**Project kick-off: floor-mounted six-axis robot arm for 200 kg**

Our palletising and machine-tending customers lift full crates, cast blanks and bag grippers by hoist. They want a six-axis industrial robot arm that does this unattended. We plan 300 a year. Controller and motor drives stand in a separate cabinet and are not part of this job.

**Work**
- Payload is 200 kg, with its centre on the tool axis, 250 mm beyond the tool face.
- Reach, with that load, is at least 2,300 mm level from the swing axis to the tool face.
- Repeatability is ±0.3 mm.

| Axis | Travel, at least | Speed, at least |
|---|---|---|
| J1 swing | ±140° | 55°/s |
| J2 lower arm | 95° in all | 45°/s |
| J3 forearm | 165° in all | 45°/s |
| J4 forearm roll | ±160° | 80°/s |
| J5 wrist bend | ±85° | 90°/s |
| J6 tool turn | ±320° | 120°/s |

**Limits**
- Mass is at most 1,300 kg.
- Height is at most 2.1 m with the lower arm upright and the forearm level, as it is moved through the halls.
- Supply is 380 V three-phase, 9.58 kW.
- Use is indoors; live parts are protected to IP40.
- If power fails, the arm holds its load in any pose. After a shutdown it still knows its position.
- Air at 0.5 to 0.7 MPa must reach the forearm for the gripper.

**Given interfaces**
- Floor plates: eight M24 bolts, at (±360, ±280) and (±280, ±360) mm from the swing axis.
- Grippers: six M10 screws on a 140 mm circle, a 50 mm pilot, and two opposite 10 mm dowels on the same circle, each 18° from a screw.

Choice of processes and suppliers is open.

**Design reasoning**

## What 200 kg at full stretch asks

The load weighs 200 × 9.81 = 1,960 N. I take a lower arm of 795 mm, a forearm 325 mm above J3 and 1,140 mm long, and 277 mm from wrist centre to tool face. From J3 to the wrist centre is then √(325² + 1,140²) = 1,185 mm. The load alone asks:

- J4 and J5: 1,960 × (277 + 250) mm = 1.03 kN m
- J3: 1,960 × (1,185 + 527) mm = 3.36 kN m
- J2, leaning 73° forward: 1,960 × (795 sin 73° + 1,712) mm = 4.85 kN m

With the arm's own mass I estimate 1.08, 4.57 and 8.6 kN m. The shoulder decides the layout.

## Choices at each joint

| Question | Chosen | Alternative and why it loses |
|---|---|---|
| Link lengths | 795 below, 1,185 above | Swapped, the top rises 390 mm from 1,894 to 2,284 mm; the limit is 2,100 |
| J2 gravity | Spring cylinder | A counterweight 0.7 m behind J2 needs 4,700 / (9.81 × 0.7) = 680 kg and breaks the mass limit |
| | | No balance: J2 and J3 lifting at 45°/s take (8.6 + 4.57) × 0.785 = 10.3 kW, above the supply |
| J3 drive | Motor and reducer at the elbow | A parallel link from the shoulder comes within 7.5° of its dead points over 165°; a 300 mm crank then pulls 4.57 / (0.3 sin 7.5°) = 117 kN |
| J1 motor | 150 mm off the axis, spur pair | On the axis it blocks the cables' way |
| J5 motor | Across the forearm, belt to J5 | On the J5 axis its 235 mm length reaches at least 413 mm from the arm's centre plane; the belt cover ends at 278 |

## A spring that works only when the arm leans

The balancer swings on trunnions 725 mm behind J2 and pulls a pin on the arm at 235 mm radius. With the arm upright, pin, trunnions and J2's axis nearly line up, so it gives little torque. At 73° the lever is the full 235 mm.

Two nested springs of opposite hand total about 46 N/mm. They are 850 mm long free and 414 mm at full lean: 46 × 436 = 20.1 kN, or 4.7 kN m. That leaves J2 about 3.9 kN m. Its worst pose is near 20° of lean, where the spring's lever is still short: about 4.8 kN m. The stroke is 194 mm. The balancer never acts as a stop.

## Six drives

Bought two-stage cycloidal reducers carry each joint on their own pair of angular-contact bearings. Rated torque is motor torque × ratio × 0.82 to 0.85, capped by the reducer.

| Axis | Gravity, N m | Rated / peak, N m | Ratio | Motor speed |
|---|---|---|---|---|
| J1 | none | 3,900 / 9,500 | 215 | 2,260 rpm at 63°/s |
| J2 | 4,800 | 4,900 / 12,000 | 231 | 2,000 at 52°/s |
| J3 | 4,570 | 4,900 / 12,000 | 231 | 2,000 at 52°/s |
| J4 | 1,080 | 1,180 / 2,950 | 190 | 2,980 at 94°/s |
| J5 | 1,080 | 1,160 / 3,480 | 178 | 2,990 at 101°/s |
| J6 | none, load centred | 360 / 1,050 | 135 | 2,990 at 133°/s |

The first three motors are rated at 1,500 rpm and may run at 2,500; the others are rated at 3,000. J1 turns an estimated 2,500 kg m² at full stretch: 9,500 / 2,500 = 3.8 rad/s², so full speed takes at least 0.3 s.

J1's spur pair has 18 and 102 teeth. It sits before the 38:1 reducer, so its 0.2 mm of play shrinks to 0.2 / 127.5 / 38 × 2,603 = 0.1 mm at the tool. J4 has a similar pair of 17 and 83 teeth and a hollow reducer. J6's motor lies inside the wrist and drives its reducer directly.

## Iron below, aluminium above

At 300 a year, sand casting suits the hollow housings; metal dies would serve too few parts. Seats get 3 mm of machining stock.

| Pieces | Material | Process and what it asks |
|---|---|---|
| Base, turret, lower arm | ductile iron | sand cast, machined; draft and cored rooms |
| Elbow housing, forearm, wrist body, belt cover | aluminium A356 | sand cast, machined; hard washers under the M12 heads that bear on it |
| Tool flange, pivot pins, pull rod | 42CrMo4 | turned; pin journals ground |
| Pinions, centre wheels | 16MnCr5 | turned, hobbed, case-hardened, ground; room for the hob |
| Pulleys | aluminium 7075-T6 | turned, milled |
| J1 cable sleeve, J6 motor adapter | aluminium 6061-T6 | turned |
| J4 cable sleeve, J5 bearing housing, spring plate, rod eye, jack block | C45 | turned or milled |
| Balancer shell and lid, J1 stop, lifting eye | S355 | shell turned and welded, lid turned; stop milled; eye laser-cut |
| Springs | spring steel | coiled, peened, preset |
| Buffers, spring guides, drain ring | TPU | turned or milled; the drain ring water-jet cut |
| Brackets, hatches, motor plate, pulley cheeks | S235 | laser-cut, bent where needed |
| Cable collar, deck ring | acetal | milled, turned |
| Zero marks; battery board | stainless 304; FR4 | laser-cut; etched |

Aluminium above J3 keeps weight off J2 and J3. Motors, reducers, bearings, seals, belt and clamps are bought.

## Cables through turning joints

Motor and encoder wires rise through an 88 mm bore in J1. Over 226 mm of sleeve, 160° is 708° per metre; the loose wires bear 940 and the screened data pairs 750. For J1's swing, the 8 mm air hose turns in a rotary union at the base; it ends at a union on the forearm's hatch. The bundle loops past J2 and J3 on brackets and passes through J4. The wrist loop is a separate harness, plugged under that hatch, so it can be changed alone.

Each motor has a brake and an absolute encoder. Two cells in the base keep the turn counts.

## Building upward from the base

1. Screw the J1 reducer, with its cable sleeve, into the base. Add its drain pipe and press the ring in round it. Lower the turret on two guide pins.
2. Fit the J2 reducer, lower arm and J2 motor, then pin the balancer with the arm upright. Add the J1 motor.
3. Build elbow and wrist on the bench. Mount elbow, forearm and wrist in turn.
4. Fit the J5 motor and tension its belt with the jack screw.
5. Lay the harnesses with the covers off, then close clamps, hatches and pan.

For service, fresh grease at J1, J2, J3 and J6 drives the old out through outlets beyond the gears.

## Verdict on each target

Two changes called for below are not yet in the model: it still has two openings that IP40 forbids, and it lacks the stronger buffers and lugs for the forward J2 stop and both J3 stops.

| Target | Verdict |
|---|---|
| 200 kg at 250 mm | To be tested: the estimated gravity torque leaves J2 only 2% in hand |
| Reach 2,300 mm | Met by the link lengths, the load as above: 380 + 795 sin 73° + 1,185 + 277 = 2,603 mm |
| Travel | Met: ±160°, 108°, 185°, ±180°, ±95°, ±360° |
| Speed | Met by the ratios on J1, J4, J5 and J6. J2 and J3 to be tested at full stretch: 45°/s asks 1,730 rpm of motors rated at 1,500 |
| ±0.3 mm | To be tested |
| 1,300 kg | Met: specified at 1,106 kg. Weigh the first |
| 2.1 m high | Met: 1,894 mm |
| 380 V, 9.58 kW | Voltage met; power not met yet. Lifting on J2 and J3 at 45°/s takes (4.8 + 4.57) × 0.785 / 0.85 = 8.7 kW before acceleration. The 0.9 kW left won't cover that and the losses in motors and drives: a power limit in the controller for J2 and J3 lifting together has to be worked out and tested before release |
| IP40 | Not met yet: the J1 and J4 bores are open round the cables, so a 1 mm wire gets in. For each, a closure has to be worked out that passes the plugs and lets the wires twist, with no twisting length taken from the data pairs. Three other ways in are shut: the base pan's rim lies in a turned rebate, where a pan that only drops into the cast room leaves 3 mm; a ring fills the 1.2 to 2.5 mm round the drain pipe; a plug closes the zeroing gauge's tapped hole. Both bores must be closed, and all five places tested, before release |
| Hold without power | To be tested: J2's brake must hold 4,800 / 231 = 21 N m |
| Position kept | Met by the absolute encoders, while the cells last. Their life isn't shown: it has to be worked out from their capacity and the six encoders' draw |
| Air to the forearm | Met: an 8 mm hose for 0.5 to 0.7 MPa runs from the base's union to the forearm's |
| Floor and tool faces | Met: eight 26 mm holes at (±360, ±280) and (±280, ±360) mm; six M10 on 140 mm, a 50 mm pilot, two 10 mm dowel holes each 18° from a screw |

One weak spot I don't accept. The forward J2 buffer absorbs about 330 J and a J3 pad 30 J. A full-speed run with the load brings about 930 and 450 J, so software limits and brakes must act first. Should they fail, the stops alone must halt the arm: before release, the forward J2 stop and both J3 stops need buffers and lugs that are tested to take the whole energy. The buffers' height, the swing they cost and the lugs' strength have to be worked out.

I accept these weak spots:
- J1's steel stop finger bends in a hard hit and is then replaced.
- The data pairs have 6% in hand on twist.

Still open: the base's wall may hold shrinkage voids of some 5 cm³ low between the feet. The first castings must be cut open; if voids show, the mould needs a feeder or chill there before release.

design.py (build123d, millimetres) builds the pieces and their assembly, and ends with product, the parts list, where each made piece names the folder of its shop programs. Its other words: bodies: what moves as one, the first standing still; joins: how the copies of a body hold; joints: a tree, each at 0 in the pose drawn; loops: pins that close a linkage; couples: gears, screws, belts and cables; springs: their two ends; order: each copy with the way it comes from, and how far; show: about six seconds of the product at work; stands: false if it is held, hung or bolted down; mounted: what a wall, door or bench holds; yearly: how many are made in a year; spec: the ratings, loads, sizes and flows of such a product; drives: what moves each axis; tools: tool points with their payload; unit: two parts of one bought reducer or screw; harnesses: wires and cables with their ends, holds and runs, cut to length. Part 1 of 4:

FILE: design.py
"""Six-axis floor robot for 200 kg. Lower arm upright, forearm level along +x, the J2 and J3 motors toward -y."""
from functools import cache
from math import acos, atan2, ceil, cos, degrees, hypot, pi, radians, sin, sqrt, tan
from typing import NamedTuple

from build123d import *


# ---------------------------------------------------------------- axes
SHOULDER_X, SHOULDER_Z = 380, 605
ARM_L, ELBOW_RISE, FOREARM_L, HAND_L = 795, 325, 1140, 277
ELBOW_Z = SHOULDER_Z + ARM_L
FORE_Z = ELBOW_Z + ELBOW_RISE
WRIST_X = SHOULDER_X + FOREARM_L

# ---------------------------------------------------------------- shop sizes
# A corner of an outline is (u, v), (u, v, radius) or (u, v, -chamfer); that of a turned section is (r, z, ...).
STOCK, DRAFT = 3, 1  # machining stock and draft of the castings
PLAY = 0.03  # on the radius of a pilot, taken off the shaft
BOND, FLOAT = 0.05, 0.3  # on the diameter of a seat for retaining compound; end play of a pair of bearings
SLIDE = 0.03  # on the diameter, where a bearing's ring is met blind and slides home without force
LEAD, BREAK = 0.5, 0.3  # lead-in chamfer of seats and pilots; open milled edges are broken so far, which is not drawn
EASE = (1.1, 3)  # lead-in of 20 degrees where an O-ring enters its bore (ISO 3601-2): on the radius, along the bore
PITCH = {3: 0.5, 4: 0.7, 5: 0.8, 6: 1, 8: 1.25, 10: 1.5, 12: 1.75, 16: 2, 24: 3}
CORE = {3: 2.5, 4: 3.3, 5: 4.2, 6: 5, 8: 6.8, 10: 8.5, 12: 10.2, 16: 14, 24: 21}
CLEAR = {3: 3.4, 4: 4.5, 5: 5.5, 6: 6.6, 8: 9, 10: 11, 12: 13.5, 16: 17.5}
HEAD = {3: 5.5, 4: 7, 5: 8.5, 6: 10, 8: 13, 10: 16, 12: 18, 16: 24}
SOCKET = {3: 2.5, 4: 3, 5: 4, 6: 5, 8: 6, 10: 8, 12: 10, 16: 14}
SPOT = {4: 8, 5: 10, 6: 11, 8: 15, 10: 18, 12: 20, 16: 26}
# Bore, outside, thickness. The hard ones spread the 36 kN of an M12 to 130 MPa on aluminium; the serrated ones bite through the coat and earth the covers.
WASHERS = {"Hard washer": (13, 24, 3), "Cover lock washer": (5.3, 10, 0.6), "Slot washer": (8.4, 16, 1.6)}
KEYS = {19: (6, 6, 3.5), 22: (6, 6, 3.5), 35: (10, 8, 5)}  # DIN 6885 by shaft: width, height, depth in the shaft

# ---------------------------------------------------------------- base
BASE_H, BASE_R, BASE_TOP_R = 190, 287, 276
FLOOR_LONG, FLOOR_SHORT, FLOOR_HOLE, FLOOR_SPOT, FLOOR_SPOT_DEPTH, FLOOR_DOWEL = 720, 560, 26, 46, 6, 12  # eight M24 floor bolts
FOOT_H, FOOT_ROOT_H, FOOT_TIP, FOOT_PAD, FOOT_DOWEL, BELLY_Z = 60, 82, 488, 325, 405, 5
FOOT_PLAN = [(240, -84), (452, -104, 14), (FOOT_TIP, -62, 14), (FOOT_TIP, 62, 14), (452, 104, 14), (240, 84)]
FOOT_RIB, FOOT_RIB_W = [(262, 50), (375, 50), (375, 64), (262, 126)], 24
FORK_X, FORK_Y, FORK_Z = 88, 394, (54, 170)  # fork pockets, outside
TUNNEL_Y, TUNNEL_Z = (226, 376), (72, 150)
BASE_BOSS = (125, 268, 48, 84)  # x, y, diameter, height
NOTCH_X, NOTCH_W, NOTCH_Z = 256, 68, 108  # seat of the zeroing gauge
BASE_ROOM_R, BASE_ROOM_X, BASE_ROOM_Y, BASE_ROOF_Z = 268, 240, 210, 158
BOX_X, BOX_Y, BOX_Z, BOX_WALL = -415, 110, (40, 168), 14  # connector box
HATCH_X, HATCH_W, HATCH_H, HATCH_FACE_X = -345, 84, 76, -279  # battery hatch
BOX_MID = sum(BOX_Z) / 2
BASE_TIE, TIE_D, TIE_L = (-255, -26, 82), 14, 44  # a cast post with a finger, to which the harness is tied
PAN_R, PAN_Z, PAN_T, PAN_CIRCLE = 273, 14, 4, 506  # keeps the cable loop off the floor; its rim lies in a turned rebate, which leaves no gap
# The J1 stop is a steel finger whose head is let into the base. It bends at 75 to 100 kN, takes the loaded arm's 1.6 kJ in some 25 mm, and is then changed.
STOP_X, STOP_W, STOP_H = (-382, -346), 120, 26
FINGER_X, FINGER_W, FINGER_H = -281, 34, 40
STOP_RIM, STOP_SUNK = 14, 12
J1_MARK_R, J1_MARK_ANGLE = 299, 99
BASE_EARTH = (HATCH_X, -86, 126)  # cast boss in the connector box, opposite the hatch
DRAIN_ANGLE, DRAIN_Z, DRAIN_R, DRAIN_FLATS, DRAIN_HOLE = 146, 122, (194, 294), 17, 22  # a pipe leads J1's spent grease from under the gears out through the base's wall
DRAIN_RING = (266, 278)  # a ring fills the wall's hole round the pipe: radius from, to

# ---------------------------------------------------------------- turret
SKIRT_R, SKIRT_Z, SKIRT_UNDER, NOTCHES, NOTCH_GAP = 297, 211, 229, 20, 36
DRUM_R, DECK_Z, J1_SEAT_Z, J1_PILOT_Z = 250, 320, 245, 238
STOP_LUG_R, STOP_LUG_W, STOP_LUG_Z = (266, 298), 44, 195
CARRIER_CIRCLE, GUIDE_ANGLES, GUIDE_D, GUIDE_L, GUIDE_SUNK, GUIDE_HOLE = 330, (68, 188), 16, 60, 22, (16.5, 45)  # two pins lead the turret down before sleeve and bearing enter it
DECK_X, DECK_Y, DECK_T = 323, (-82, 95), 26
GEAR_ROOM_R, GEAR_ROOM_Z, CENTRE_BOSS_Z = 146, 300, 283
J1_MOTOR_ANGLE, J1_MOTOR_Z, SEAT_TUBE_D, SEAT_T = 248, 470, 134, 18
PAD_SIDE = 184  # square seats of the large motors
SHOULDER_R, SHOULDER_Y, RECESS_R, RECESS_Y = 185, (-55, 113), 172, -10
J2_SEAT_Y, MOTOR_TO_SEAT = 55, 155
SPIGOT_BORED, CHAMBER_R = 39, 148  # the seats of J2 and J3 are bored this deep; beyond, the cast wall stands 6 or more off the reducer
COLUMN_Y = (-53, 92)
COLUMN = [(200, 300), (300, 300), (300, 318), (490, 466), (380, 605), (200, 605)]
COLUMN_POCKETS = [[(212, 326, 4), (240, 326, 4), (240, 468, 4), (212, 505, 4)], [(262, 328, 4), (310, 360, 4), (310, 420, 4), (262, 452, 4)]]
TURRET_LUG, TURRET_LUG_Y = [(425, 440), (440, 412), (523, 388, 8), (553, 412, 4), (495, 477)], (50, 108)
ZERO_LUG, ZERO_LUG_Y = [(-60, 172), (60, 172), (21, 262, 5), (-21, 262, 5)], (28, 48)  # from the J2 axis
BUFFER_ANGLE, BUFFER_R, BUFFER_D, BUFFER_H, BUFFER_GRIP = -49, 230, 38, 26, 8
# The arm's crank lug meets the rear buffer with its flat flank. 1.4 kJ press it 20 mm, a quarter of its height, at 137 kN; its screw's head lies 48 under the face.
REAR_STOP, REAR_BUFFER_D, REAR_BUFFER_H, REAR_BUFFER_GRIP = 38, 70, 80, 20  # J2's angle, and the buffer's sizes
PEDESTAL, PEDESTAL_W = [(237, 238), (290, 238), (340, 306), (340, 350), (300, 350), (262, 319), (237, 319)], 80  # buttress under it: r, z
TRUNNION_X, TRUNNION_Z, BALANCER_Y, BALANCER_TILT, FORK_GAP, FORK_W, FORK_R = -345, 610, 130, 1.5, 228, 316, 80
FORK_SLOT, FORK_SLOT_SPAN = 90, 262  # the balancer's bosses come down these slots
STRUT_Y, WEB_Y = (-26, 16), (0, 16)
CABLE_ARM_X, CABLE_ARM_Y = (90, 154), 340
CABLE_ARM = [(180, 268), (CABLE_ARM_Y, 276, 24), (CABLE_ARM_Y, 455, 4), (320, 455, 4), (320, 300, 12), (180, 300)]
FITTING_R, FITTING_ANGLES, J1_PLUG_ANGLE = 191, (-65, -49, -40, -30), 256
VENT_ANGLE, VENT_Z = 165, 436  # opened for filling, so that grease rises through the pinion's bearing toward its seal
GALLERY_R, GALLERY_Z, GALLERY_ANGLES = (182, 194), 253, (-52, -32)  # leads grease from the fittings to the gear room

# ---------------------------------------------------------------- lower arm (from the J2 axis)
ARM_TOP_R, ARM_WAIST, ARM_PARTING, ARM_PANEL_Y, ARM_WALL = 165, 104, 150, 163, 15
ARM_FACE_Y = (115, 77)  # faces of the lower and upper hub
ARM_BACK = [(248, -200), (264, 0), (282, 250), (286, 400), (274, 560), (243, 700), (220, 795), (196, 980)]  # y, z
SLOT_Z, SLOT_L, SLOT_W = 400, 204, 80
HUB_WALL, HUB_RECESS_R, HUB_RELIEF = 30, (152, 134), 140  # the carriers bear on a ring outside the relief, in which spent grease gathers
BRACKET_PADS = [(187, 322), (559, 308), (880, 258)]  # z, y
LOWER_LUG, LOWER_LUG_Y = [(-104, 254, 14), (-98, 204, 8), (-58, 208), (-52, 192), (25, 192), (25, 262), (-45, 262)], 52
UPPER_LUG, UPPER_LUG_Y = [(-80, -168), (-104, -212), (-50, -240, 90), (18, -240), (18, -186), (-35, -186)], 20  # from the J3 axis
ARC_R, ARC_Y, ARC_END = (220, 266), (66, 90), 40  # amber J2 buffer
PAD_SIZE = (50, 40, 13)  # J3 buffers
CRANK_ROOT, CRANK_TIP, CRANK_Y, CRANK_STRIKE = (160, 74), (308, 34), (154, 218), 268  # lug of the balancer's pin: radius and half width at root and tip; where it meets the buffer
ARM_BOSS = (122, 228, 341)
ARM_EARTH = (45, 290, 320)

# ---------------------------------------------------------------- elbow (from the J3 axis)
ELBOW_R, ELBOW_Y, ELBOW_RECESS_R, ELBOW_RECESS_Y, J3_SEAT_Y = 180, (-120, 75), 166, -70, 30
BARREL_R, BARREL_X, J4_SEAT_X, WHEEL_BOSS_X = 152, (12, 182), 176, 146
ELBOW_POCKETS, ELBOW_POCKET_Z = [(-68, -32), (8, 46)], (80, 166)
TOP_RIBS, TOP_RIB_Y, TOP_RIB_Z = [(62, 86), (136, 160)], 86, 494
ELBOW_LUG, ELBOW_LUG_Y = [(168, -9), (177, -9), (177, 4, 11), (240, 4, 4), (240, 39, 4), (177, 72, 12), (177, 80), (168, 80)], (28, 72)
UP_STOP, ELBOW_HEEL = 107, [(-44, 0), (25, 0, 3), (25, 30, 8), (-16, 112, 4), (-90, 112)]  # a second lug, drawn from the middle of the rear pad's face, which it meets flat at this angle of J3
ELBOW_ZERO_LUG, ELBOW_ZERO_LUG_Y = [(-34, -172), (-14, -210, 3), (14, -210, 3), (34, -172)], (0, 15)
SIDE_PAD_X, SIDE_PAD_Y = (38, 128), 160
ELBOW_DRAFT = 1.5

# ---------------------------------------------------------------- forearm and wrist (from the wrist centre)
ROOT_X, ROOT_R, ROOT_T, FORE_WALL = -863, 150, 28, 15
ROOT_WALL = (10, 22)  # from the root: the wall that shuts J4's grease chamber and carries its lip seal
FORE_FLARE = [(146, -835), (132, -800), (115, -758), (104, -705), (99, -640), (100, -570), (107, -480), (111, -400), (111, -260)]  # r, x
BELT_SPAN, CHEEK_R, CHEEK_Y, CHEEK_FLOOR, CHEEK_RIM = 354, 113, (-245, -155), -178, 16
MOTOR_BOX = [(-BELT_SPAN, 70), (-318, 70, 20), (-277, 16, 30), (-271, -62, 70), (-138, -138), (-120, -165), (-BELT_SPAN, -165)]  # x, y
COVER_H, COVER_WALL, COVER_BEVEL, COVER_SCREW_R = 33, 5, 12, 105
PLATE_Y, PLATE_T = -204, 8  # sliding plate of the J5 motor
SERVICE_X, SERVICE_Y, SERVICE_W, SERVICE_H = -535, 114, 150, 76  # hatch on the far side
FORE_TIE = (-650, 0, 0)  # post with a finger for the harness
FORE_EARTH, WRIST_EARTH, EARTH_SPAN, EARTH_LUG_T = (-599, 96), (-55, 104), 32, 18  # x, y of the earth screws on cast lugs under hatch and lid
OUTLET_X, OUTLET_Y, GLAND_D, GLAND_PITCH = -282, 60, 25, 1.5
WRIST_R, WRIST_FACE_Y, J5_SEAT_Y, NECK_R, NECK_X = 130, -138, -122, 102, (143, 202)
WRIST_LID_Y, WRIST_LID_R, WRIST_PORT_R, J6_MOTOR_X = 118, 88, 68, 150
TONGUE_W, TONGUE_T, LID_SLOT = 46, 12, 37  # a cast tongue in the port carries the gland, and the slotted lid slides in beside the laid cable
J5_BORED, J5_CHAMBER_R = 32, 107  # beyond the bore, the cast wall stands 5 off the reducer
J5_FLOOR_Y, J5_PLUG_ANGLE = -62, 40  # floor of J5's grease chamber; it holds the far bearing of the input gear
FLANGE_FACE, FLANGE_FLAT = HAND_L - NECK_X[1], 101.5
J5_MARK_Z, MARK_LUG_T = 133, 8  # a lug of the forearm reaches over the J5 reducer's screws, so that the two marks lie edge to edge
PAYLOAD, LOAD_OFFSET = 200, 250  # the rated load has its centre this far beyond the tool face
TOOL_CIRCLE, TOOL_PILOT, TOOL_DOWEL, DOWEL_DEPTH = 140, 50, 10, 15  # tool face: six M10 x 20 and two 10 H7 on 140
FLANGE = [(96.5, 8, -LEAD), (102.5, 8, -1), (102.5, 49, -4), (82.5, 49), (82.5, FLANGE_FACE, -2), (TOOL_PILOT / 2, FLANGE_FACE, -1), (TOOL_PILOT / 2, 41, -LEAD), (64, 41), (64, 37, -LEAD), (96.5, 37)]

# ---------------------------------------------------------------- balancer (along its axis, from the trunnions)
SHELL_R, SHELL_BORE_R, SHELL_SEAT_R, SHELL_Z = 109.5, 97, 98, (-284, 394)  # honed cylinder tube 219 x 12.5
SHELL_PLUG = (110, -43)  # angle and place of the plug through which springs and guide strip are greased
SPRING_Z, SPRING_FREE = (-234, 374), 850
# Ends ground, shot-peened and preset. Together they pull 11.2 to 20.1 kN over a stroke of 194; the wire runs from 400 to 720 MPa.
# The balancer is no stop: its stroke is free to 282, or 94 degrees forward, and the amber arc meets its buffer at 82.
SPRINGS = {"outer": (21, 190, 13.5, "right"), "inner": (15, 134, 19.5, "left")}  # wire, outside, active coils, hand
PIN_R, BUSH_R, BUSH_L, EYE_R, EYE_W, EYE_SHANK, BOSS_R, BOSS_Z = 20, 25, 30, 42, 36, 81, 40, (97.5, 101, 126)
EYE_JOURNAL_R, TRUNNION_JOURNAL_R, ROLLER_R = 17.5, 15, 31  # the three pivots turn on sealed roller bearings
EYE_Z = 490  # the eye swings 8 clear of hub and shoulder
# The eye's bearing is held by a snap ring in each groove of its outer ring, and by a circlip on the pin. Bore, outside, thickness:
SNAP_RING, PIN_CLIP, EYE_SEAT_W, EYE_RECESS_D = (60, 64.6, 1.5), (33, 41, 1.5), 27, 70
# The inner spring runs 1.5 clear of its guides and spigots, the outer 2 clear of the tube, and 7 lie between the two.
SPIGOT_R, SPIGOT_L, HEAD_FACE_Z = 50.5, 10, SHELL_Z[1] + 10
CRANK_X, CRANK_Z = TRUNNION_X - SHOULDER_X + EYE_Z * cos(radians(BALANCER_TILT)), TRUNNION_Z - SHOULDER_Z - EYE_Z * sin(radians(BALANCER_TILT))
ROD_END, ROD_THREAD, PISTON_Z = EYE_Z - EYE_SHANK, 30, (SPRING_Z[0] - 20, SPRING_Z[0] + SPIGOT_L)
SHELL = [(SHELL_SEAT_R, SHELL_Z[0], -LEAD), (SHELL_R, SHELL_Z[0], -LEAD), (SHELL_R, SHELL_Z[1], -2), (SHELL_SEAT_R, SHELL_Z[1], -1), (SHELL_SEAT_R, SPRING_Z[1] - 2), (SHELL_BORE_R, SPRING_Z[1] - 3), (SHELL_BORE_R, -267), (SHELL_SEAT_R, -270)]
BUSH_Z = SPRING_Z[1] - SPIGOT_L
SHELL_HEAD = [(BUSH_R, BUSH_Z, -1), (SPIGOT_R, BUSH_Z, -2), (SPIGOT_R, SPRING_Z[1]), (SHELL_SEAT_R - 0.1, SPRING_Z[1], -1), (SHELL_SEAT_R - 0.1, SHELL_Z[1]), (SHELL_R, SHELL_Z[1], -2),
              (SHELL_R, HEAD_FACE_Z, -2), (PIN_R + 1, HEAD_FACE_Z, -LEAD), (PIN_R + 1, BUSH_Z + BUSH_L), (BUSH_R, BUSH_Z + BUSH_L)]
# The lid bears no spring: off the robot the eye rests on the head and keeps the springs shut in.
SHELL_LID, SHELL_LID_CIRCLE = [(0, -290), (SHELL_R, -290, -1), (SHELL_R, -284, -LEAD), (SHELL_SEAT_R - 0.1, -284), (SHELL_SEAT_R - 0.1, -275, -1), (0, -275)], 207.5
PISTON = [(PIN_R, PISTON_Z[0], -2), (96.3, PISTON_Z[0], -1), (96.3, SPRING_Z[0], -1), (SPIGOT_R, SPRING_Z[0]), (SPIGOT_R, PISTON_Z[1], -2), (PIN_R, PISTON_Z[1], -LEAD)]
STRIP_R, STRIP_Z = (95.4, 96.9), (-249, -239)  # PTFE guide strip 1.5 x 10 round the spring plate
AIR_HOLES, AIR_HOLE_D, AIR_HOLE_CIRCLE = 6, 6, 141  # between the two springs' seats; they let the air pass the spring plate
ROD = [(0, -270), (28, -270, -1), (28, PISTON_Z[0], -LEAD), (PIN_R - PLAY, PISTON_Z[0], -1.5), (PIN_R - PLAY, ROD_END, -1), (12, ROD_END),
       (12, ROD_END + ROD_THREAD - 2), (10, ROD_END + ROD_THREAD), (10, ROD_END + 42, -1), (0, ROD_END + 42)]
# The rod is held by its flats while the eye is tightened on the shoulder to 50 kN. A set screw then bites into a groove round the rod's tip, at whatever angle the thread has ended.
ROD_FLATS, ROD_FLATS_L, LOCK_Z, LOCK_R, LOCK_W = 46, 9, 35, 8, 7
# Three rings of hard polyurethane on the rod keep the inner spring straight, and never reach the head. What they leave free is 4.4 coil diameters long unloaded, and stable.
SPRING_GUIDE, SPRING_GUIDES = [(PIN_R - 0.5, 0, -1), (SPIGOT_R, 0, -3), (SPIGOT_R, 101, -3), (PIN_R - 0.5, 101, -1)], 3
SHELL_BOSS = [(27, BOSS_Z[0]), (BOSS_R - 0.1, BOSS_Z[0], -LEAD), (BOSS_R - 0.1, BOSS_Z[2], -1), (ROLLER_R, BOSS_Z[2], -LEAD), (ROLLER_R, BOSS_Z[1]), (27, BOSS_Z[1])]  # stays outside the bore that the spring plate sweeps
TRUNNION_JOURNAL, EYE_JOURNAL = [z + FLOAT - FORK_W / 2 for z in BOSS_Z[1:]], [BALANCER_Y - CRANK_Y[1] + z for z in (-EYE_W / 2 - 7, EYE_W / 2 + FLOAT)]
CLIP_GROOVE = tuple(BALANCER_Y - CRANK_Y[1] - EYE_W / 2 - z for z in (PIN_CLIP[2] + 0.1, 0))  # DIN 471 for a shaft of 35
TRUNNION = [(0, TRUNNION_JOURNAL[0]), (TRUNNION_JOURNAL_R, TRUNNION_JOURNAL[0], -1.5), (TRUNNION_JOURNAL_R, TRUNNION_JOURNAL[1]), (PIN_R - PLAY, TRUNNION_JOURNAL[1], -1.5), (PIN_R - PLAY, 0),
            (72, 0, -LEAD), (72, 10, -1), (30, 10), (30, 22, -2), (0, 22)]
TRUNNION_CIRCLE = 122
CRANK_PIN = [(0, EYE_JOURNAL[0]), (EYE_JOURNAL_R, EYE_JOURNAL[0], -1.5), (EYE_JOURNAL_R, EYE_JOURNAL[1]), (PIN_R - PLAY, EYE_JOURNAL[1], -LEAD), (PIN_R - PLAY, 0), (40, 0, -LEAD), (40, 8, -1), (0, 8)]
PIN_PORT_Z, PIN_PORT_D, PIN_WAY_D = BALANCER_Y - CRANK_Y[1], 3, 8  # leads grease to the groove in the bearing's inner ring


# ---------------------------------------------------------------- drives
class Motor(NamedTuple):
    """AC servo with brake and encoder. The shaft points to +z from the flange's face, the sockets to +x."""
    side: float
    flange: float
    ends: tuple  # where stator, brake and encoder cap end
    cap: float
    spigot: float
    circle: float
    screw: int
    shaft: int
    shaft_l: float
    tip_screw: int
    key: tuple  # from, to
    sockets: tuple  # power, encoder: x and z of the mouth, diameter


LARGE = Motor(176, 20, (232, 340, 400), 86, 114.3, 200, 12, 35, 79, 8, (10, 55), ((122, -262, 30), (66, -378, 26)))
MEDIUM = Motor(176, 20, (160, 275, 345), 84, 114.3, 200, 12, 35, 79, 8, (10, 55), ((140, -222, 30), (86, -318, 26)))
ROLL = Motor(130, 12, (95, 145, 188), 86, 110, 145, 8, 22, 55, 6, (10, 38), ((112, -95, 26), (108, -165, 26)))
BEND = Motor(110, 12, (150, 200, 235), 76, 95, 130, 8, 19, 45, 6, (14, 42), ((72, -180, 20), (72, -217, 20)))
TWIST = Motor(80, 8, (110, 150, 178), 70, 70, 90, 5, 19, 35, 5, (6, 34), ((48, -138, 18), (48, -162, 18)))


class Reducer(NamedTuple):
    """Two-stage cycloidal unit, from the seat of its fixed flange."""
    case: list
    carrier: list
    run: float  # radius at which the carrier turns in the case
    bearings: tuple  # where its two angular-contact main bearings begin
    bearing_w: float
    spigot_ring: tuple  # O-ring in the case's spigot: r, z
    face_ring: tuple  # O-ring in the carrier's face: r, z


RV1 = Reducer([(180.2, -78), (195 - PLAY, -78, -1), (195 - PLAY, 0), (260, 0), (260, 18, -1), (222, 18), (222, 45, -1), (206, 45), (206, 36), (180.2, 36)],
              [(50, EASE[1] - 85), (50 + EASE[0], -85), (180, -85, -1), (180, 37), (205 - PLAY, 37), (205 - PLAY, 55, -1), (76, 55), (76, 16), (75, 16), (75, 0), (69, 0), (69, -2), (50, -2, -1)],
              180, (-58, -8), 22, None, (199, 55))
RV2 = Reducer([(125.2, -45), (142 - PLAY, -45, -1), (142 - PLAY, 0), (162.5, 0), (162.5, 30, -1), (140, 30), (140, 66, -1), (125.2, 66)],
              [(17, -43, -1), (125 - PLAY, -43), (125 - PLAY, 75, -1), (17, 75)], 125, (-36, 36), 20, (142, -12), (83, 75))  # J2 and J3
RV4 = Reducer([(142, 8), (150, 8, -1), (150, 101, -1), (127 - PLAY, 101), (127 - PLAY, 110, -LEAD), (120.2, 110), (120.2, 14), (142, 14)],
              [(43, 0), (141 - PLAY, 0, -LEAD), (141 - PLAY, 13), (120, 13), (120, 99), (25.05, 99), (25.05, 85), (29, 75), (29, 46, -1), (39, 46), (39, 44), (42.5, 44), (42.5, 34), (43, 34)],
              120, (20, 66), 16, (127, 106), (136.5, 0))
RV5 = Reducer([(90.2, -50), (102 - PLAY, -50, -1), (102 - PLAY, 0), (123, 0), (123, 16, -LEAD), (103, 16), (103, 31, -1), (90.2, 31)],
              [(13.5, -50), (90 - PLAY, -50), (90 - PLAY, 38, -LEAD), (13.5, 38, -1)], 90, (-46, 10), 14, (102, -10), (35, 38))
RV6 = Reducer([(64.2, -30), (78 - PLAY, -30, -1), (78 - PLAY, 0), (101, 0), (101, 7), (95, 7), (95, 20, -LEAD), (78, 20), (78, 35, -1), (64.2, 35)],
              [(0, 22), (12, 22), (12, -8), (16.5, -8), (16.5, -28), (64 - PLAY, -28), (64 - PLAY, 41, -LEAD), (0, 41)], 64, (-26, 16), 11, (78, -7), (32, 41))
CORD, GROOVE_DEPTH, GROOVE_W = 2.5, 2, 3.4  # O-rings
SEALED = {"J1 carrier": 24.5, "J6 adapter": 12.7}  # screws inside a grease chamber's seal have an O-ring each; its recess is this wide and grips it
SEAL_WASHERS, SEAL_WASHER_T = {8: (8.7, 14), 6: (6.7, 10), 5: (5.7, 9)}, 1  # bonded seals under the screws that hold the input gears
J1_INPUT = [(52, 0), (60, 0, -LEAD), (60, 16), (63, 16), (63, 18), (74.5, 18), (74.5, 56), (80, 56), (80, 66), (63 - PLAY, 66), (63 - PLAY, 94, -LEAD), (60, 94), (60, 110, -LEAD), (52, 110)]
J4_INPUT = [(26.5, -40), (32.5, -40, -LEAD), (32.5, -30), (35 - PLAY, -30, -LEAD), (35 - PLAY, -10), (50, -10), (50, -1), (41.5, -1), (41.5, 32), (35, 32), (35, 34), (32.5, 34), (32.5, 44, -LEAD), (26.5, 44)]
J2_INPUT = [(17.5, 7, -LEAD), (27.5, 7), (27.5, 82), (25, 89), (16, 89), (16, 140, -1), (7.5, 140), (7.5, 131), (4.5, 131), (4.5, 79), (17.5, 79)]
J5_INPUT = [(0, -70), ((15 - SLIDE) / 2, -70, -1.5), ((15 - SLIDE) / 2, -60), (9, -60), (9, -48), (11, -48, -1), (11, 28), (12.5, 32), (12.5, 74), (15, 74), (15, 78), (12.5, 78),
            (12.5, 89.5, -LEAD), (9.5 - PLAY / 3, 89.5), (9.5 - PLAY / 3, 127, -LEAD), (0, 127)]
J6_INPUT = [(9.5, 4, -LEAD), (15, 4), (15, 37), (13.5, 41), (11, 41), (11, 66, -1), (5, 66), (5, 60), (2.75, 60), (2.75, 35), (9.5, 35)]


class Gears(NamedTuple):
    module: float
    pinion: int
    wheel: int

    @property
    def distance(self):
        return self.module * (self.pinion + self.wheel) / 2


J1_GEARS, J4_GEARS, BACKLASH = Gears(2.5, 18, 102), Gears(2, 17, 83), 0.1
J1_TEETH, J4_TEETH = (187, 216), (134, 156)  # along the pinions
# The teeth pass freely through lip seal and bearing, and a cone of 20 degrees leads both on to the journal.
J1_PINION = [(17.5, 7, -LEAD), (27.5, 7, -LEAD), (27.5, 161), (25, 168), (19, 168), (19, 187), (25, 187), (25, 216, -1.5), (7.5, 216), (7.5, 181), (4.5, 181), (4.5, 79), (17.5, 79)]
J4_PINION = [(11, 7, -LEAD), (20, 7, -LEAD), (20, 114), (18.5, 118), (14, 118), (14, 134), (19, 134), (19, 156, -1.5), (5.5, 156), (5.5, 131), (3.3, 131), (3.3, 55), (11, 55)]
RELIEF_W, RELIEF_OVER = 6, 0.8  # groove in which the slotting tool runs out of a blind keyway
J1_WHEEL = [(63, 0, -LEAD), (130, 0), (130, 24, -1.5), (63, 24, -LEAD)]
J4_WHEEL = [(35, 0, -LEAD), (85, 0), (85, 18, -1.5), (35, 18, -LEAD)]
J1_SLEEVE, J1_SLEEVE_RINGS = [(44, -220, -2), (50 - PLAY, -220, -1.5), (50 - PLAY, 0), (65, 0), (65, 6, -LEAD), (44, 6, -3)], [(50, -14), (50, -205)]
J4_TRACK_R, J4_TRACK = 24, (-281, -267)  # hardened and ground for the forearm's lip seal; the reducer's carrier steadies the sleeve just behind it
J4_SLEEVE = [(20, -285, -1.5), (22.5, -285), (J4_TRACK_R, J4_TRACK[0]), (J4_TRACK_R, J4_TRACK[1]), (25 - PLAY, -264), (25 - PLAY, 0), (34, 0), (34, 5, -LEAD), (20, 5, -2)]
J4_SLEEVE_RING = (25, -10)
J5_HOUSING = [(17, -17), (30 - PLAY, -17, -LEAD), (30 - PLAY, 0), (50, 0), (50, 8, -LEAD), (31, 8), (31, 40, -1), (23.5, 40, -LEAD), (23.5, 22), (20, 22, -LEAD), (20, -13), (17, -13)]
CIRCLIP_Z, CIRCLIP_R, CIRCLIP_T = 34, 24.75, 1.75  # DIN 472 for a bore of 47
J6_ADAPTER = [(35, 0, -LEAD), (76.5 - PLAY, 0, -LEAD), (76.5 - PLAY, 16, -LEAD), (21, 16, -LEAD), (21, 8), (17, 8), (17, 4), (35, 4)]
ADAPTER_RING, HOUSING_RING = (76.5, 5), (30, -8)  # their O-rings
BELT_PITCH, BELT_W, BELT_T, BELT_LINE, PULLEY_TEETH = 8, 20, 2.4, 0.686, (27, 30)  # HTD 936-8M-20
PULLEY_Y, PULLEY_W, PULLEY_FLANGE_R, PULLEY_FLANGE_T, PULLEY_HUB_R, PULLEY_L = -250, 22, 42, 3, 16, (36, 38)
GAP_R, GAP_DEPTH, GAP_FLANK, GAP_TIP_R = 2.65, 3.6, 7, 1  # pulley groove H8M of ISO 13050
BEARINGS = {"6824": (120, 150, 16), "6911": (55, 80, 13), "6813": (65, 85, 10), "6908": (40, 62, 12), "6005": (25, 47, 12), "6002": (15, 32, 9),
            "2206": (2 * TRUNNION_JOURNAL_R, 2 * ROLLER_R, 25), "5007": (2 * EYE_JOURNAL_R, 2 * ROLLER_R, EYE_W)}
CLAMP_GROUPS, CLAMP_W, CLAMP_SUNK = {2: (42, 33, 26), 3: (50, 36, 33)}, 30, 7  # DIN 3015-1: length, height, screw span; the two halves, closed round the harness, are drawn as one
CLAMP_BORES = {"turret": 25, "low": 25, "middle": 25, "top": 25, "loop": 25, "rear": 22, "strut": 16}
COLLAR_R, COLLAR_H, COLLAR_GAP, COLLAR_SPAN = 50, 34, (40, 36), 60  # guides the wires of J1 and J2 on the axis and lets them twist; their plugs pass through it
DECK_RING = [(50.2, 0, -LEAD), (67, 0), (67, 8, -1), (44, 8, -2), (44, 5.2), (50.2, 5.2)]  # guards the edge of the sleeve
MARK = (14, 24, 4)  # zero marks
INLET_PITCH, INLET_W, INLET_T, INLET_HOLES = 72, 57, 6.5, (103, 32)  # size 16B housings, upright: their width over the levers, flange with gasket, and holes
LID_T, BOARD, BOARD_HOLES, STANDOFF_H = 4, (78, 70, 1.6), (70, 62), 10
CELL_Y, CELL_PEGS, CELL_PEG_D = (17.5, -0.5), [(-23.25, 6), (23.25, -6)], 2.65  # two Keystone 2460 holders


class Strip(NamedTuple):
    """A bracket bent from one strip. Its first leg lies on z = 0 and runs along +x."""
    t: float
    path: list  # x, z of the underside's corners
    spans: list  # each leg's y from, to

    @property
    def radius(self):
        return 1.25 * self.t


STRIP_CORNER = 5
ARM_BRACKET = Strip(6, [(-58, 0), (122, 0), (122, 64)], [(-18, 18), (-18, 18)])
TOP_BRACKET = Strip(6, [(-18, 0), (122, 0), (122, 94)], [(-31, 31), (-19, 19)])
SIDE_BRACKET = Strip(4, [(-24, 0), (24, 0), (24, 31), (62, 31)], [(-44, 44)] * 3)
LOOP_BRACKET = Strip(8, [(-42, 0), (38, 0), (38, 182)], [(-22, 22)] * 2)
REAR_BRACKET = Strip(6, [(-14, 0), (28, 0), (28, 78)], [(-26, 26)] * 2)
# Hung by the eye alone, the robot puts 13 kN on a screw that shears at 62, and 1.6 kN m on a neck that breaks at 6.8.
EYE_PLATE = [(-152, -38, 37), (-70, -38, 10), (-64, -34), (138, -34, 6), (138, 34, 6), (-64, 34), (-70, 38, 10), (-152, 38, 37)]
EYE_HOLE, EYE_T = (-114, 40), 20
EYE_SCREWS = [(u, v) for u in (20, 120) for v in (-17, 17)]
CLAMP_PLATE, CLAMP_PLATE_T = [(-COLLAR_R, -16, 4), (60, -16), (85, -32), (126, -32, 5), (126, 38, 5), (85, 38), (60, 18), (-COLLAR_R, 18, 4)], 6
MOTOR_PLATE = [(-60, -58, 5), (-34, -86, 5), (75, -86, 5), (75, 86, 5), (-34, 86, 5), (-60, 58, 5)]
JACK_X, JACK_BLOCK = 96, (16, 50, 38)

# ---------------------------------------------------------------- places
X, Y, Z = Vector(1, 0, 0), Vector(0, 1, 0), Vector(0, 0, 1)
FOOT_END, HEAD_END = (Align.CENTER, Align.CENTER, Align.MIN), (Align.CENTER, Align.CENTER, Align.MAX)
CUT, KEEP = Mode.SUBTRACT, Mode.INTERSECT


def frame(origin, z, x=None):
    return Plane(origin, x_dir=x or (Y if abs(Vector(z).X) > 0.9 else X), z_dir=z).location


def polar(r, angle):
    return r * cos(radians(angle)), r * sin(radians(angle))


HOME, FLIP, ALONG_X, ALONG_Y = Location(), Rot(180, 0, 0), frame((0, 0, 0), X), frame((0, 0, 0), Y)
ARM, ELBOW, WRIST = Pos(SHOULDER_X, 0, SHOULDER_Z), Pos(SHOULDER_X, 0, ELBOW_Z), Pos(WRIST_X, 0, FORE_Z)
BARREL = Pos(0, 0, ELBOW_RISE) * ALONG_X  # in the elbow
J1, J2, J3 = Pos(0, 0, BASE_H), ARM * frame((0, J2_SEAT_Y, 0), Y), ELBOW * frame((0, J3_SEAT_Y, 0), Y)
J4, J5, J6 = ELBOW * BARREL * Pos(0, 0, J4_SEAT_X), WRIST * frame((0, J5_SEAT_Y, 0), -Y), WRIST * frame((NECK_X[1], 0, 0), X)
J1_PINION_XY = polar(J1_GEARS.distance, J1_MOTOR_ANGLE)
M1 = frame((*J1_PINION_XY, J1_MOTOR_Z), -Z)
M2 = ARM * frame((0, J2_SEAT_Y - MOTOR_TO_SEAT, 0), Y, -X)
M3 = ELBOW * frame((0, J3_SEAT_Y - MOTOR_TO_SEAT, 0), Y, Z)
M4 = ELBOW * frame((BARREL_X[0], J4_GEARS.distance, ELBOW_RISE), X, Z)
M5 = WRIST * frame((-BELT_SPAN, PLATE_Y, 0), -Y, -X)
M6 = WRIST * frame((J6_MOTOR_X, 0, 0), X)
WHEEL1, WHEEL4 = J1 * Pos(0, 0, 66) * Rot(0, 0, J1_MOTOR_ANGLE), J4 * Pos(0, 0, -10) * FLIP  # a tooth points at the pinion
ROTOR1, ROTOR4 = M1 * Rot(0, 0, 180 - J1_MOTOR_ANGLE + 180 / J1_GEARS.pinion), M4 * Rot(0, 0, 90 + 180 / J4_GEARS.pinion)
SLEEVE1, SLEEVE4 = J1 * Pos(0, 0, RV1.carrier[1][1]) * FLIP, ELBOW * frame((BARREL_X[0], 0, ELBOW_RISE), -X)
HOUSING5, PLATE5 = WRIST * frame((0, CHEEK_FLOOR, 0), -Y), WRIST * frame((-BELT_SPAN, PLATE_Y, 0), -Y)
PULLEYS = [WRIST * frame((x, PULLEY_Y, 0), -Y, way) for x, way in ((-BELT_SPAN, -X), (0, X))]
JACK = WRIST * frame((JACK_X - BELT_SPAN, CHEEK_FLOOR, 0), -Y)
COVER = WRIST * frame((0, CHEEK_Y[0], 0), -Y)
SERVICE, WRIST_LID, OUTLET = WRIST * frame((SERVICE_X, SERVICE_Y, 0), Y), WRIST * frame((0, WRIST_LID_Y, 0), Y), WRIST * frame((OUTLET_X, OUTLET_Y, 0), X)
ROD_WAY = X.rotate(Axis.Y, BALANCER_TILT)
BALANCER = frame((TRUNNION_X, BALANCER_Y, TRUNNION_Z), ROD_WAY)
BOSSES = [frame((TRUNNION_X, BALANCER_Y, TRUNNION_Z), way) for way in (-Y, Y)]
TRUNNIONS = [at * Pos(0, 0, FORK_W / 2) for at in BOSSES]
EYE, PIN = ARM * frame((CRANK_X, BALANCER_Y, CRANK_Z), Y, ROD_WAY), ARM * frame((CRANK_X, CRANK_Y[1], CRANK_Z), Y)
PANEL, HATCH = frame((BOX_X, 0, BOX_MID), -X, -Y), frame((HATCH_X, BOX_Y, BOX_MID), Y)
INLETS = [PANEL * Pos(20 - k * INLET_PITCH, -3, LID_T) * Rot(0, 0, 90) for k in range(2)]
AIR_IN, AIR_OUT = PANEL * Pos(76, 26, LID_T), SERVICE * Pos(45, 0, LID_T)
EARTHS = {"earth": PANEL * Pos(76, -32) * FLIP, "turret earth": frame((122, CABLE_ARM_Y, 325), Y), "arm earth": ARM * frame(ARM_EARTH, Y),
          "forearm earth": WRIST * frame((*FORE_EARTH, EARTH_SPAN / 2), Y), "link earth": WRIST * frame((*FORE_EARTH, -EARTH_SPAN / 2), Y), "wrist earth": WRIST * frame((*WRIST_EARTH, 0), Y),
          "base earth": frame(BASE_EARTH, Y)}
WASHER_T, LUG_T, EARTH_BOSS = 0.7, 1, [(0, -12), (13, -12), (11, 0, 2), (0, 0)]
BOARD_AT = HATCH * Pos(0, 0, LID_T - STANDOFF_H) * FLIP
STOP, DECK_RING_AT, PAN = Pos(0, 0, BOX_Z[1]), Pos(0, 0, DECK_Z), frame((0, 0, PAN_Z), -Z)
CRANK_AT, CRANK_SLOPE = ARM * Rot(0, degrees(atan2(CRANK_Z, -CRANK_X)), 0), (CRANK_ROOT[1] - CRANK_TIP[1]) / (CRANK_TIP[0] - CRANK_ROOT[0])
STRIKE = CRANK_AT * Rot(0, -REAR_STOP, 0) * frame((-CRANK_STRIKE, sum(CRANK_Y) / 2, (CRANK_STRIKE - CRANK_ROOT[0]) * CRANK_SLOPE - CRANK_ROOT[1]), (CRANK_SLOPE, 0, 1), Y)
BUFFER, REAR_BUFFER = ARM * Rot(0, -BUFFER_ANGLE, 0) * Pos(BUFFER_R, sum(TURRET_LUG_Y) / 2, 0), STRIKE * Pos(0, 0, -REAR_BUFFER_H)
DRAIN = Rot(0, 0, DRAIN_ANGLE) * frame((0, 0, DRAIN_Z), X)
GUIDES = [Pos(*polar(CARRIER_CIRCLE / 2, a), J1_SEAT_Z) for a in GUIDE_ANGLES]
PADS = [ELBOW * frame((18, 50, -214), X), ELBOW * frame((-92, 50, -190), (-44, 0, 24), Y)]
HEEL = Rot(0, UP_STOP, 0) * ELBOW.inverse() * PADS[1] * Pos(0, 0, PAD_SIZE[2])  # in the elbow
LIFT_EYE, CENTRE_PLATE = frame((-262, STRUT_Y[0], 386), -Y), frame((0, WEB_Y[0], 364), -Y)
BRACKETS = [ARM * frame((0, y, z), Y) for z, y in BRACKET_PADS]
SIDE_AT, LOOP_AT = ELBOW * frame((83, -SIDE_PAD_Y, ELBOW_RISE), -Y, Z), ELBOW * frame((92, SIDE_PAD_Y, ELBOW_RISE), Y, -X)
REAR_AT = ELBOW * frame((BARREL_X[0], -4, ELBOW_RISE + 68), -X, Z)
COLLAR = Pos((CENTRE_PLATE * Pos(0, 0, CLAMP_PLATE_T)).position)
CLAMPS = {"turret": frame((122, CABLE_ARM_Y, 420), Y) * Rot(0, 0, 60),
          "low": BRACKETS[0] * Pos(0, 0, ARM_BRACKET.t), "middle": BRACKETS[1] * Pos(0, 0, ARM_BRACKET.t),
          "top": BRACKETS[2] * frame((TOP_BRACKET.path[1][0] - TOP_BRACKET.t, 0, 64), -X, Z),  # left free for the tool's hose
          "loop": LOOP_AT * frame((38, 0, 152), X, Z), "rear": REAR_AT * frame((28, 0, 48), X, Z),  # the bundle runs along y of each
          "strut": frame((62, STRUT_Y[0] + 1, 585), -Y)}
MARKS = {"J2": ARM * frame((0, 60, 262), Z, Y), "J3": ELBOW * frame((0, UPPER_LUG_Y, -219), -Y, Z),
         "J4 fixed": ELBOW * frame((173, 1 - BARREL_R, ELBOW_RISE), -Y), "J4 turning": ELBOW * frame((193, -149, ELBOW_RISE), -Y),
         "J5": WRIST * frame((0, WRIST_FACE_Y + MARK[0] / 2, J5_MARK_Z), Z, Y), "J6 fixed": WRIST * frame((193, 0, 1 - NECK_R), -Z), "J6 turning": WRIST * frame((219, 0, -FLANGE_FLAT), -Z),
         "J2 fixed": ARM * frame((0, 40, 262), Z, Y), "J3 turning": ELBOW * frame((0, ELBOW_ZERO_LUG_Y[0], -202), -Y, Z),
         "J5 fixed": WRIST * frame((0, WRIST_FACE_Y - 2 - MARK[0] / 2, J5_MARK_Z), Z, Y),
         "J1 fixed": Rot(0, 0, J1_MARK_ANGLE) * frame((J1_MARK_R, 0, BASE_H - 9), X, Z), "J1 turning": Rot(0, 0, J1_MARK_ANGLE) * frame((J1_MARK_R, 0, SKIRT_Z + 8), X, Z)}


# ---------------------------------------------------------------- screws
class Screws(NamedTuple):
    """A set of like screws. A seat lies under the head, with z toward it; the thread begins grip below.
    All go in with thread locker, which also seals the plugs. Class 12.9; in aluminium at half preload, on plastics only snug."""
    body: str
    d: int
    length: int
    grip: float
    seats: list
    sunk: float = 0  # depth of the counterbore or spot face above the seat
    through: float = 0  # the tapped wall's thickness, if it is tapped right through
    kind: str = "Screw"
    washer: str = ""  # lies on the seat

    @property
    def lift(self):
        return WASHERS[self.washer][2] if self.washer else 0

    @property
    def thread(self):
        return self.through or self.length - self.lift - self.grip + 2 * PITCH[self.d]

    @property
    def drilled(self):
        return self.through or self.thread + 2 * PITCH[self.d]


def ring(at, circle, angles, z=0, start=0):
    angles = [start + 360 * k / angles for k in range(angles)] if isinstance(angles, int) else angles
    return [at * Pos(*polar(circle / 2, a), z) for a in angles]


def spots(at, points, z=0):
    return [at * Pos(u, v, z) for u, v in points]


def grid(w, h):
    return [(-w / 2, -h / 2), (w / 2, -h / 2), (w / 2, h / 2), (-w / 2, h / 2)]


def pair(span):
    return [(-span / 2, 0), (span / 2, 0)]


def motor_screws(body, motor, at, length, **more):
    return Screws(body, motor.screw, length, motor.flange, ring(at * FLIP, motor.circle, 4, motor.flange, 45), **more)


def clamp_group(bore):
    return 2 if bore < 19 else 3


def clamp_screws(body, name, length, under=0, **more):
    _, height, span = CLAMP_GROUPS[clamp_group(CLAMP_BORES[name])]
    return Screws(body, 6, length, height - CLAMP_SUNK + under, spots(CLAMPS[name], pair(span), height - CLAMP_SUNK), CLAMP_SUNK, **more)


def mark_screws(body, name, length=10, **more):
    return Screws(body, 4, length, MARK[2], spots(MARKS[name], [(0, -6.5), (0, 6.5)], MARK[2]), **more)


def earth_screw(body, name, length=10, **more):
    return Screws(body, 6, length, WASHER_T + LUG_T, [EARTHS[name] * Pos(0, 0, WASHER_T + LUG_T)], **more)


def tip_screw(body, motor, at, length, seat):
    return Screws(body, motor.tip_screw, length, seat + SEAL_WASHER_T - motor.shaft_l, [at * Pos(0, 0, seat + SEAL_WASHER_T)])


def plugs(body, seats, wall, sunk=2):
    return Screws(body, 10, 10, 0, seats, sunk, wall, "Grease plug")


COVER_HOLES = [(x, v) for x in (0, -BELT_SPAN / 2, -BELT_SPAN) for v in (COVER_SCREW_R, -COVER_SCREW_R)] + [(COVER_SCREW_R, 0), (-BELT_SPAN - COVER_SCREW_R, 0)]
CARRIER_ANGLES = [a + b for a in (90, 210, 330) for b in range(-40, 41, 16)]  # three groups, between the reducer's cranks
J1_CARRIER_ANGLES = [J1_MOTOR_ANGLE + a + b for a in (60, 180, 300) for b in range(-30, 31, 20)]  # likewise; they pass up through the carrier into the turret
ROOT_HOLE, ROOT_SPOT = 15, 24.6  # the washers' seats on the forearm's root are faced from behind, through the holes
S = {
    "J1 case": Screws("base", 12, 35, 18, ring(J1, 486, NOTCHES, 18)),
    "J1 carrier": Screws("turret", 16, 150, 123, [at * FLIP for at in ring(HOME, CARRIER_CIRCLE, J1_CARRIER_ANGLES, J1_SEAT_Z - 123)], 17),
    "J1 wheel": Screws("J1 centre gear", 6, 25, 17, ring(WHEEL1, 143, 6, 17), 7, 10),
    "J1 sleeve": Screws("turret", 6, 16, 6, ring(SLEEVE1, 116, 4, 6, 45)),
    "J1 motor": motor_screws("turret", LARGE, M1, 40, through=SEAT_T, washer="Hard washer"),
    "J1 tip": tip_screw("J1 rotor", LARGE, ROTOR1, 120, 181),
    "J2 case": Screws("turret", 12, 55, 30, ring(J2, 304, 24, 30, 7.5)),
    "J2 carrier": Screws("lower arm", 16, 55, HUB_WALL, ring(J2, 200, CARRIER_ANGLES, 75 + HUB_WALL), 2),
    "J2 motor": motor_screws("turret", LARGE, M2, 45, washer="Hard washer"),
    "J2 tip": tip_screw("J2 rotor", LARGE, M2, 70, 131),

    "J3 case": Screws("elbow", 12, 55, 30, ring(J3, 304, 24, 30, 7.5)),
    "J3 carrier": Screws("lower arm", 16, 55, HUB_WALL, ring(J3, 200, CARRIER_ANGLES, 75 + HUB_WALL), 2),
    "J3 motor": motor_screws("elbow", MEDIUM, M3, 45, washer="Hard washer"),
    "J3 tip": tip_screw("J3 rotor", MEDIUM, M3, 70, 131),
    "J4 carrier": Screws("elbow", 10, 110, 88, ring(J4, 212, range(30, 331, 30), 88), 11),
    "J4 case": Screws("forearm", 12, 50, 25, ring(J4, 272, [a + b for a in range(0, 360, 90) for b in (-15, 15)], 126), 62, washer="Hard washer"),
    "J4 wheel": Screws("J4 centre gear", 5, 20, 12, ring(WHEEL4, 86, 6, 12), 6, 9),
    "J4 sleeve": Screws("elbow", 4, 12, 5, ring(SLEEVE4, 60, 4, 5, 45)),
    "J4 motor": motor_screws("elbow", ROLL, M4, 25),
    "J4 tip": tip_screw("J4 rotor", ROLL, ROTOR4, 90, 131),
    "J5 case": Screws("wrist", 10, 35, 16, ring(J5, 226, 12, 16)),
    "J5 carrier": Screws("forearm", 12, 45, 18, ring(HOUSING5, 140, 12, 0, 15), washer="Hard washer"),
    "J5 housing": Screws("forearm", 6, 20, 8, ring(HOUSING5, 84, 4, 8, 45), through=18),
    "J5 motor": motor_screws("forearm", BEND, M5, 20, through=PLATE_T),
    "J5 plate": Screws("forearm", 8, 25, PLATE_T, spots(PLATE5, [(u, v) for u in (-18, 52) for v in (-73, 73)], PLATE_T), washer="Slot washer"),  # the washers bridge the plate's slots
    "J5 tip": Screws("J5 rotor", 6, 16, 5, [PULLEYS[0] * Pos(0, 0, LID_T)]),
    "J5 input tip": Screws("J5 input", 6, 16, 5, [PULLEYS[1] * Pos(0, 0, LID_T)]),
    "jack block": Screws("forearm", 6, 50, JACK_BLOCK[2], spots(JACK, [(0, -16), (0, 16)], JACK_BLOCK[2])),
    "jack": Screws("forearm", 6, 40, 11, [PLATE5 * frame((115, 0, PLATE_T / 2), X)], through=JACK_BLOCK[0], kind="Jack screw"),
    "J6 case": Screws("wrist", 8, 35, 20, ring(J6, 175, 12, 20, 15)),
    "J6 carrier": Screws("flange", 12, 35, 19, ring(J6, 96, (54, 90, 126, 234, 270, 306), 60), 15),
    "J6 adapter": Screws("wrist", 6, 20, 9, ring(M6, 134, 4, 9), 7),
    "J6 motor": motor_screws("wrist", TWIST, M6, 16),
    "J6 tip": tip_screw("J6 rotor", TWIST, M6, 35, 60),
    "cover": Screws("forearm", 5, 35, 23, spots(COVER, COVER_HOLES, 23), 12),
    "cover plugs": Screws("forearm", 10, 10, 0, spots(COVER, [(-352, -40), (-183, -61)], COVER_H), through=10, kind="Grease plug"),
    "service": Screws("forearm", 5, 12, LID_T, spots(SERVICE, grid(SERVICE_W + 14, SERVICE_H + 14), LID_T), washer="Cover lock washer"),
    "wrist lid": Screws("wrist", 5, 12, LID_T, ring(WRIST_LID, 2 * WRIST_LID_R - 18, 6, LID_T, 30), washer="Cover lock washer"),
    "pan": Screws("base", 5, 12, PAN_T, ring(PAN, PAN_CIRCLE, 6, PAN_T, 30), washer="Cover lock washer"),
    "panel": Screws("base", 6, 16, LID_T, spots(PANEL, grid(202, 100), LID_T)),
    "inlets": Screws("base", 4, 10, INLET_T, [seat for at in INLETS for seat in spots(at, grid(*INLET_HOLES), INLET_T)], through=LID_T),
    "earth": earth_screw("base", "earth", 12, through=LID_T),  # with a nut outside
    "turret earth": earth_screw("turret", "turret earth"),
    "arm earth": earth_screw("lower arm", "arm earth"),
    "forearm earth": earth_screw("forearm", "forearm earth"),
    "link earth": earth_screw("forearm", "link earth"),
    "wrist earth": earth_screw("wrist", "wrist earth"),
    "base earth": earth_screw("base", "base earth"),
    "hatch": Screws("base", 5, 12, LID_T, spots(HATCH, grid(HATCH_W - 10, HATCH_H + 34), LID_T)),
    "board": Screws("base", 3, 6, BOARD[2], spots(BOARD_AT, grid(*BOARD_HOLES), BOARD[2])),
    "stop": Screws("base", 16, 45, STOP_H, spots(STOP, [(sum(STOP_X) / 2, y) for y in (-38, 38)], STOP_H), through=20),
    "trunnions": Screws("turret", 10, 25, 10, [seat for at in TRUNNIONS for seat in ring(at, TRUNNION_CIRCLE, 4, 10)]),
    "balancer lid": Screws("balancer", 5, 16, SHELL_Z[0] - SHELL_LID[0][1], ring(BALANCER * Pos(0, 0, SHELL_LID[0][1]) * FLIP, SHELL_LID_CIRCLE, 8)),
    "tube plug": plugs("balancer", [BALANCER * frame((*polar(SHELL_R - 1.5, SHELL_PLUG[0]), SHELL_PLUG[1]), (*polar(1, SHELL_PLUG[0]), 0))], SHELL_R - SHELL_BORE_R - 1),
    "lid plug": plugs("balancer", [BALANCER * Pos(0, 0, SHELL_LID[0][1]) * FLIP], SHELL_LID[-1][1] - SHELL_LID[0][1], 0),  # a long screw in its place jacks the rod and frees the pins
    "pin": Screws("lower arm", 8, 20, 8, ring(PIN, 62, 3, 8)),
    "pin plug": plugs("lower arm", [PIN * Pos(0, 0, CRANK_PIN[-1][1])], 0, 0),
    "eye lock": Screws("rod", 6, 10, 0, [EYE * Pos(LOCK_Z - EYE_SHANK, 0, -EYE_W / 2) * FLIP], through=EYE_W / 2 - LOCK_R - 1, kind="Set screw"),
    "buffer": Screws("turret", 8, 25, BUFFER_GRIP, [BUFFER * Pos(0, 0, BUFFER_GRIP)], BUFFER_H - BUFFER_GRIP),
    "rear buffer": Screws("turret", 12, 35, REAR_BUFFER_GRIP, [REAR_BUFFER * Pos(0, 0, REAR_BUFFER_GRIP)], REAR_BUFFER_H - REAR_BUFFER_GRIP),
    "arc": Screws("lower arm", 6, 25, 12, spots(ARM * frame((25, sum(ARC_Y) / 2, 230), X), grid(37, 36), 12)),
    "pads": Screws("lower arm", 6, 16, 4, [seat for at in PADS for seat in spots(at, pair(35), 4)], PAD_SIZE[2] - 4, kind="Button screw"),
    "lift eye": Screws("turret", 12, 40, EYE_T, spots(LIFT_EYE, EYE_SCREWS, EYE_T)),
    "centre plate": Screws("turret", 8, 20, CLAMP_PLATE_T, spots(CENTRE_PLATE, [(110, -18), (110, 25)], CLAMP_PLATE_T), through=WEB_Y[1] - WEB_Y[0]),
    "brackets": Screws("lower arm", 8, 20, ARM_BRACKET.t, [seat for at in BRACKETS[:2] for seat in spots(at, pair(86), ARM_BRACKET.t)]),
    "top bracket": Screws("lower arm", 8, 20, TOP_BRACKET.t, spots(BRACKETS[2], [(0, -17), (0, 17)], TOP_BRACKET.t)),
    "side bracket": Screws("elbow", 8, 16, 4, spots(SIDE_AT, [(-4, -30), (-4, 30)], 4)),
    "loop bracket": Screws("elbow", 8, 20, LOOP_BRACKET.t, spots(LOOP_AT, [(-28, 0), (2, 0)], LOOP_BRACKET.t)),
    "rear bracket": Screws("elbow", 6, 16, REAR_BRACKET.t, spots(REAR_AT, [(0, -14), (0, 14)], REAR_BRACKET.t)),
    "centre clamp": Screws("turret", 6, 35, 29, spots(CENTRE_PLATE, pair(COLLAR_SPAN), 35), 18, CLAMP_PLATE_T),
    "turret clamp": clamp_screws("turret", "turret", 40),
    "strut clamp": clamp_screws("turret", "strut", 40),
    "low clamp": clamp_screws("lower arm", "low", 45, ARM_BRACKET.t),
    "middle clamp": clamp_screws("lower arm", "middle", 45, ARM_BRACKET.t),
    "top clamp": clamp_screws("lower arm", "top", 35, through=TOP_BRACKET.t),
    "loop clamp": clamp_screws("elbow", "loop", 35, through=LOOP_BRACKET.t),
    "rear clamp": clamp_screws("elbow", "rear", 35, through=REAR_BRACKET.t),
    "J2 mark": mark_screws("lower arm", "J2"),
    "J3 mark": mark_screws("lower arm", "J3"),
    "J4 fixed mark": mark_screws("elbow", "J4 fixed"),
    "J4 turning mark": mark_screws("forearm", "J4 turning"),
    "J5 mark": mark_screws("wrist", "J5", 8),
    "J6 fixed mark": mark_screws("wrist", "J6 fixed"),
    "J6 turning mark": mark_screws("flange", "J6 turning", 8, through=6),
    "J2 fixed mark": mark_screws("turret", "J2 fixed"),
    "J3 turning mark": mark_screws("elbow", "J3 turning"),
    "J5 fixed mark": mark_screws("forearm", "J5 fixed", through=MARK_LUG_T),
    "J1 fixed mark": mark_screws("base", "J1 fixed"),
    "J1 turning mark": mark_screws("turret", "J1 turning"),
    "deck ring": Screws("turret", 5, 12, 3, ring(DECK_RING_AT, 116, 4, 3, 45), 5),
    "J1 plugs": plugs("turret", [frame((*polar(DRUM_R - 2, J1_PLUG_ANGLE), 296), (*polar(1, J1_PLUG_ANGLE), 0), Z)], 0, 0),
    "J1 vent": plugs("turret", [Pos(*J1_PINION_XY) * Rot(0, 0, VENT_ANGLE) * frame((SEAT_TUBE_D / 2 - 2, 0, VENT_Z), X)], 0, 0),
    "drain pipe": Screws("base", 10, 10, 0, [DRAIN * Pos(0, 0, DRAIN_R[0])], through=DRAIN_R[0] - RV1.run, kind="Drain pipe"),
    "J1 outlet": plugs("base", [DRAIN * Pos(0, 0, DRAIN_R[1])], 0, 0),
    "gauge": plugs("base", [frame((NOTCH_X, 0, 144), X)], NOTCH_X - BASE_ROOM_X, 0),  # makes way for the zeroing gauge
    "J2 plugs": plugs("turret", spots(ARM * frame((0, RECESS_Y + 1, 0), -Y), [(0, -112)]), 14),
    "arm outlets": plugs("lower arm", [at * Pos(0, 50, 75 + HUB_WALL) for at in (J2, J3)], HUB_WALL - 10),  # beyond the reducers, so that new grease drives the old through them
    "J3 plugs": plugs("elbow", spots(ELBOW * frame((0, ELBOW_RECESS_Y + 1, 0), -Y), [(-112, 0)]), 15),
    "J4 plugs": plugs("elbow", [ELBOW * frame((142, side * (BARREL_R - 1), ELBOW_RISE), Y * side) for side in (-1, 1)], 0),
    "J5 plugs": plugs("wrist", [WRIST * Rot(0, a, 0) * frame((1 - WRIST_R, J5_FLOOR_Y - 5, 0), -X) for a in (-J5_PLUG_ANGLE, J5_PLUG_ANGLE)], 0),
    "J6 plugs": plugs("wrist", [WRIST * frame((169, NECK_R - 1, 0), Y)], 0),
    "J6 outlet": plugs("flange", [J6 * Pos(0, 0, RV6.face_ring[1])], 19, 0),  # in the carrier, at the floor of the flange's pilot bore
    "fittings": Screws("turret", 10, 10, 0, ring(HOME, 2 * FITTING_R, FITTING_ANGLES, DECK_Z), kind="Grease fitting"),
}
GREASE_WAYS, GREASE_D = {"J1 plugs": 75, "J1 vent": 34, "J4 plugs": 64, "J5 plugs": 34, "J6 plugs": 27, "fittings": DECK_Z - GALLERY_Z + 3}, 6  # drilled on to the chambers
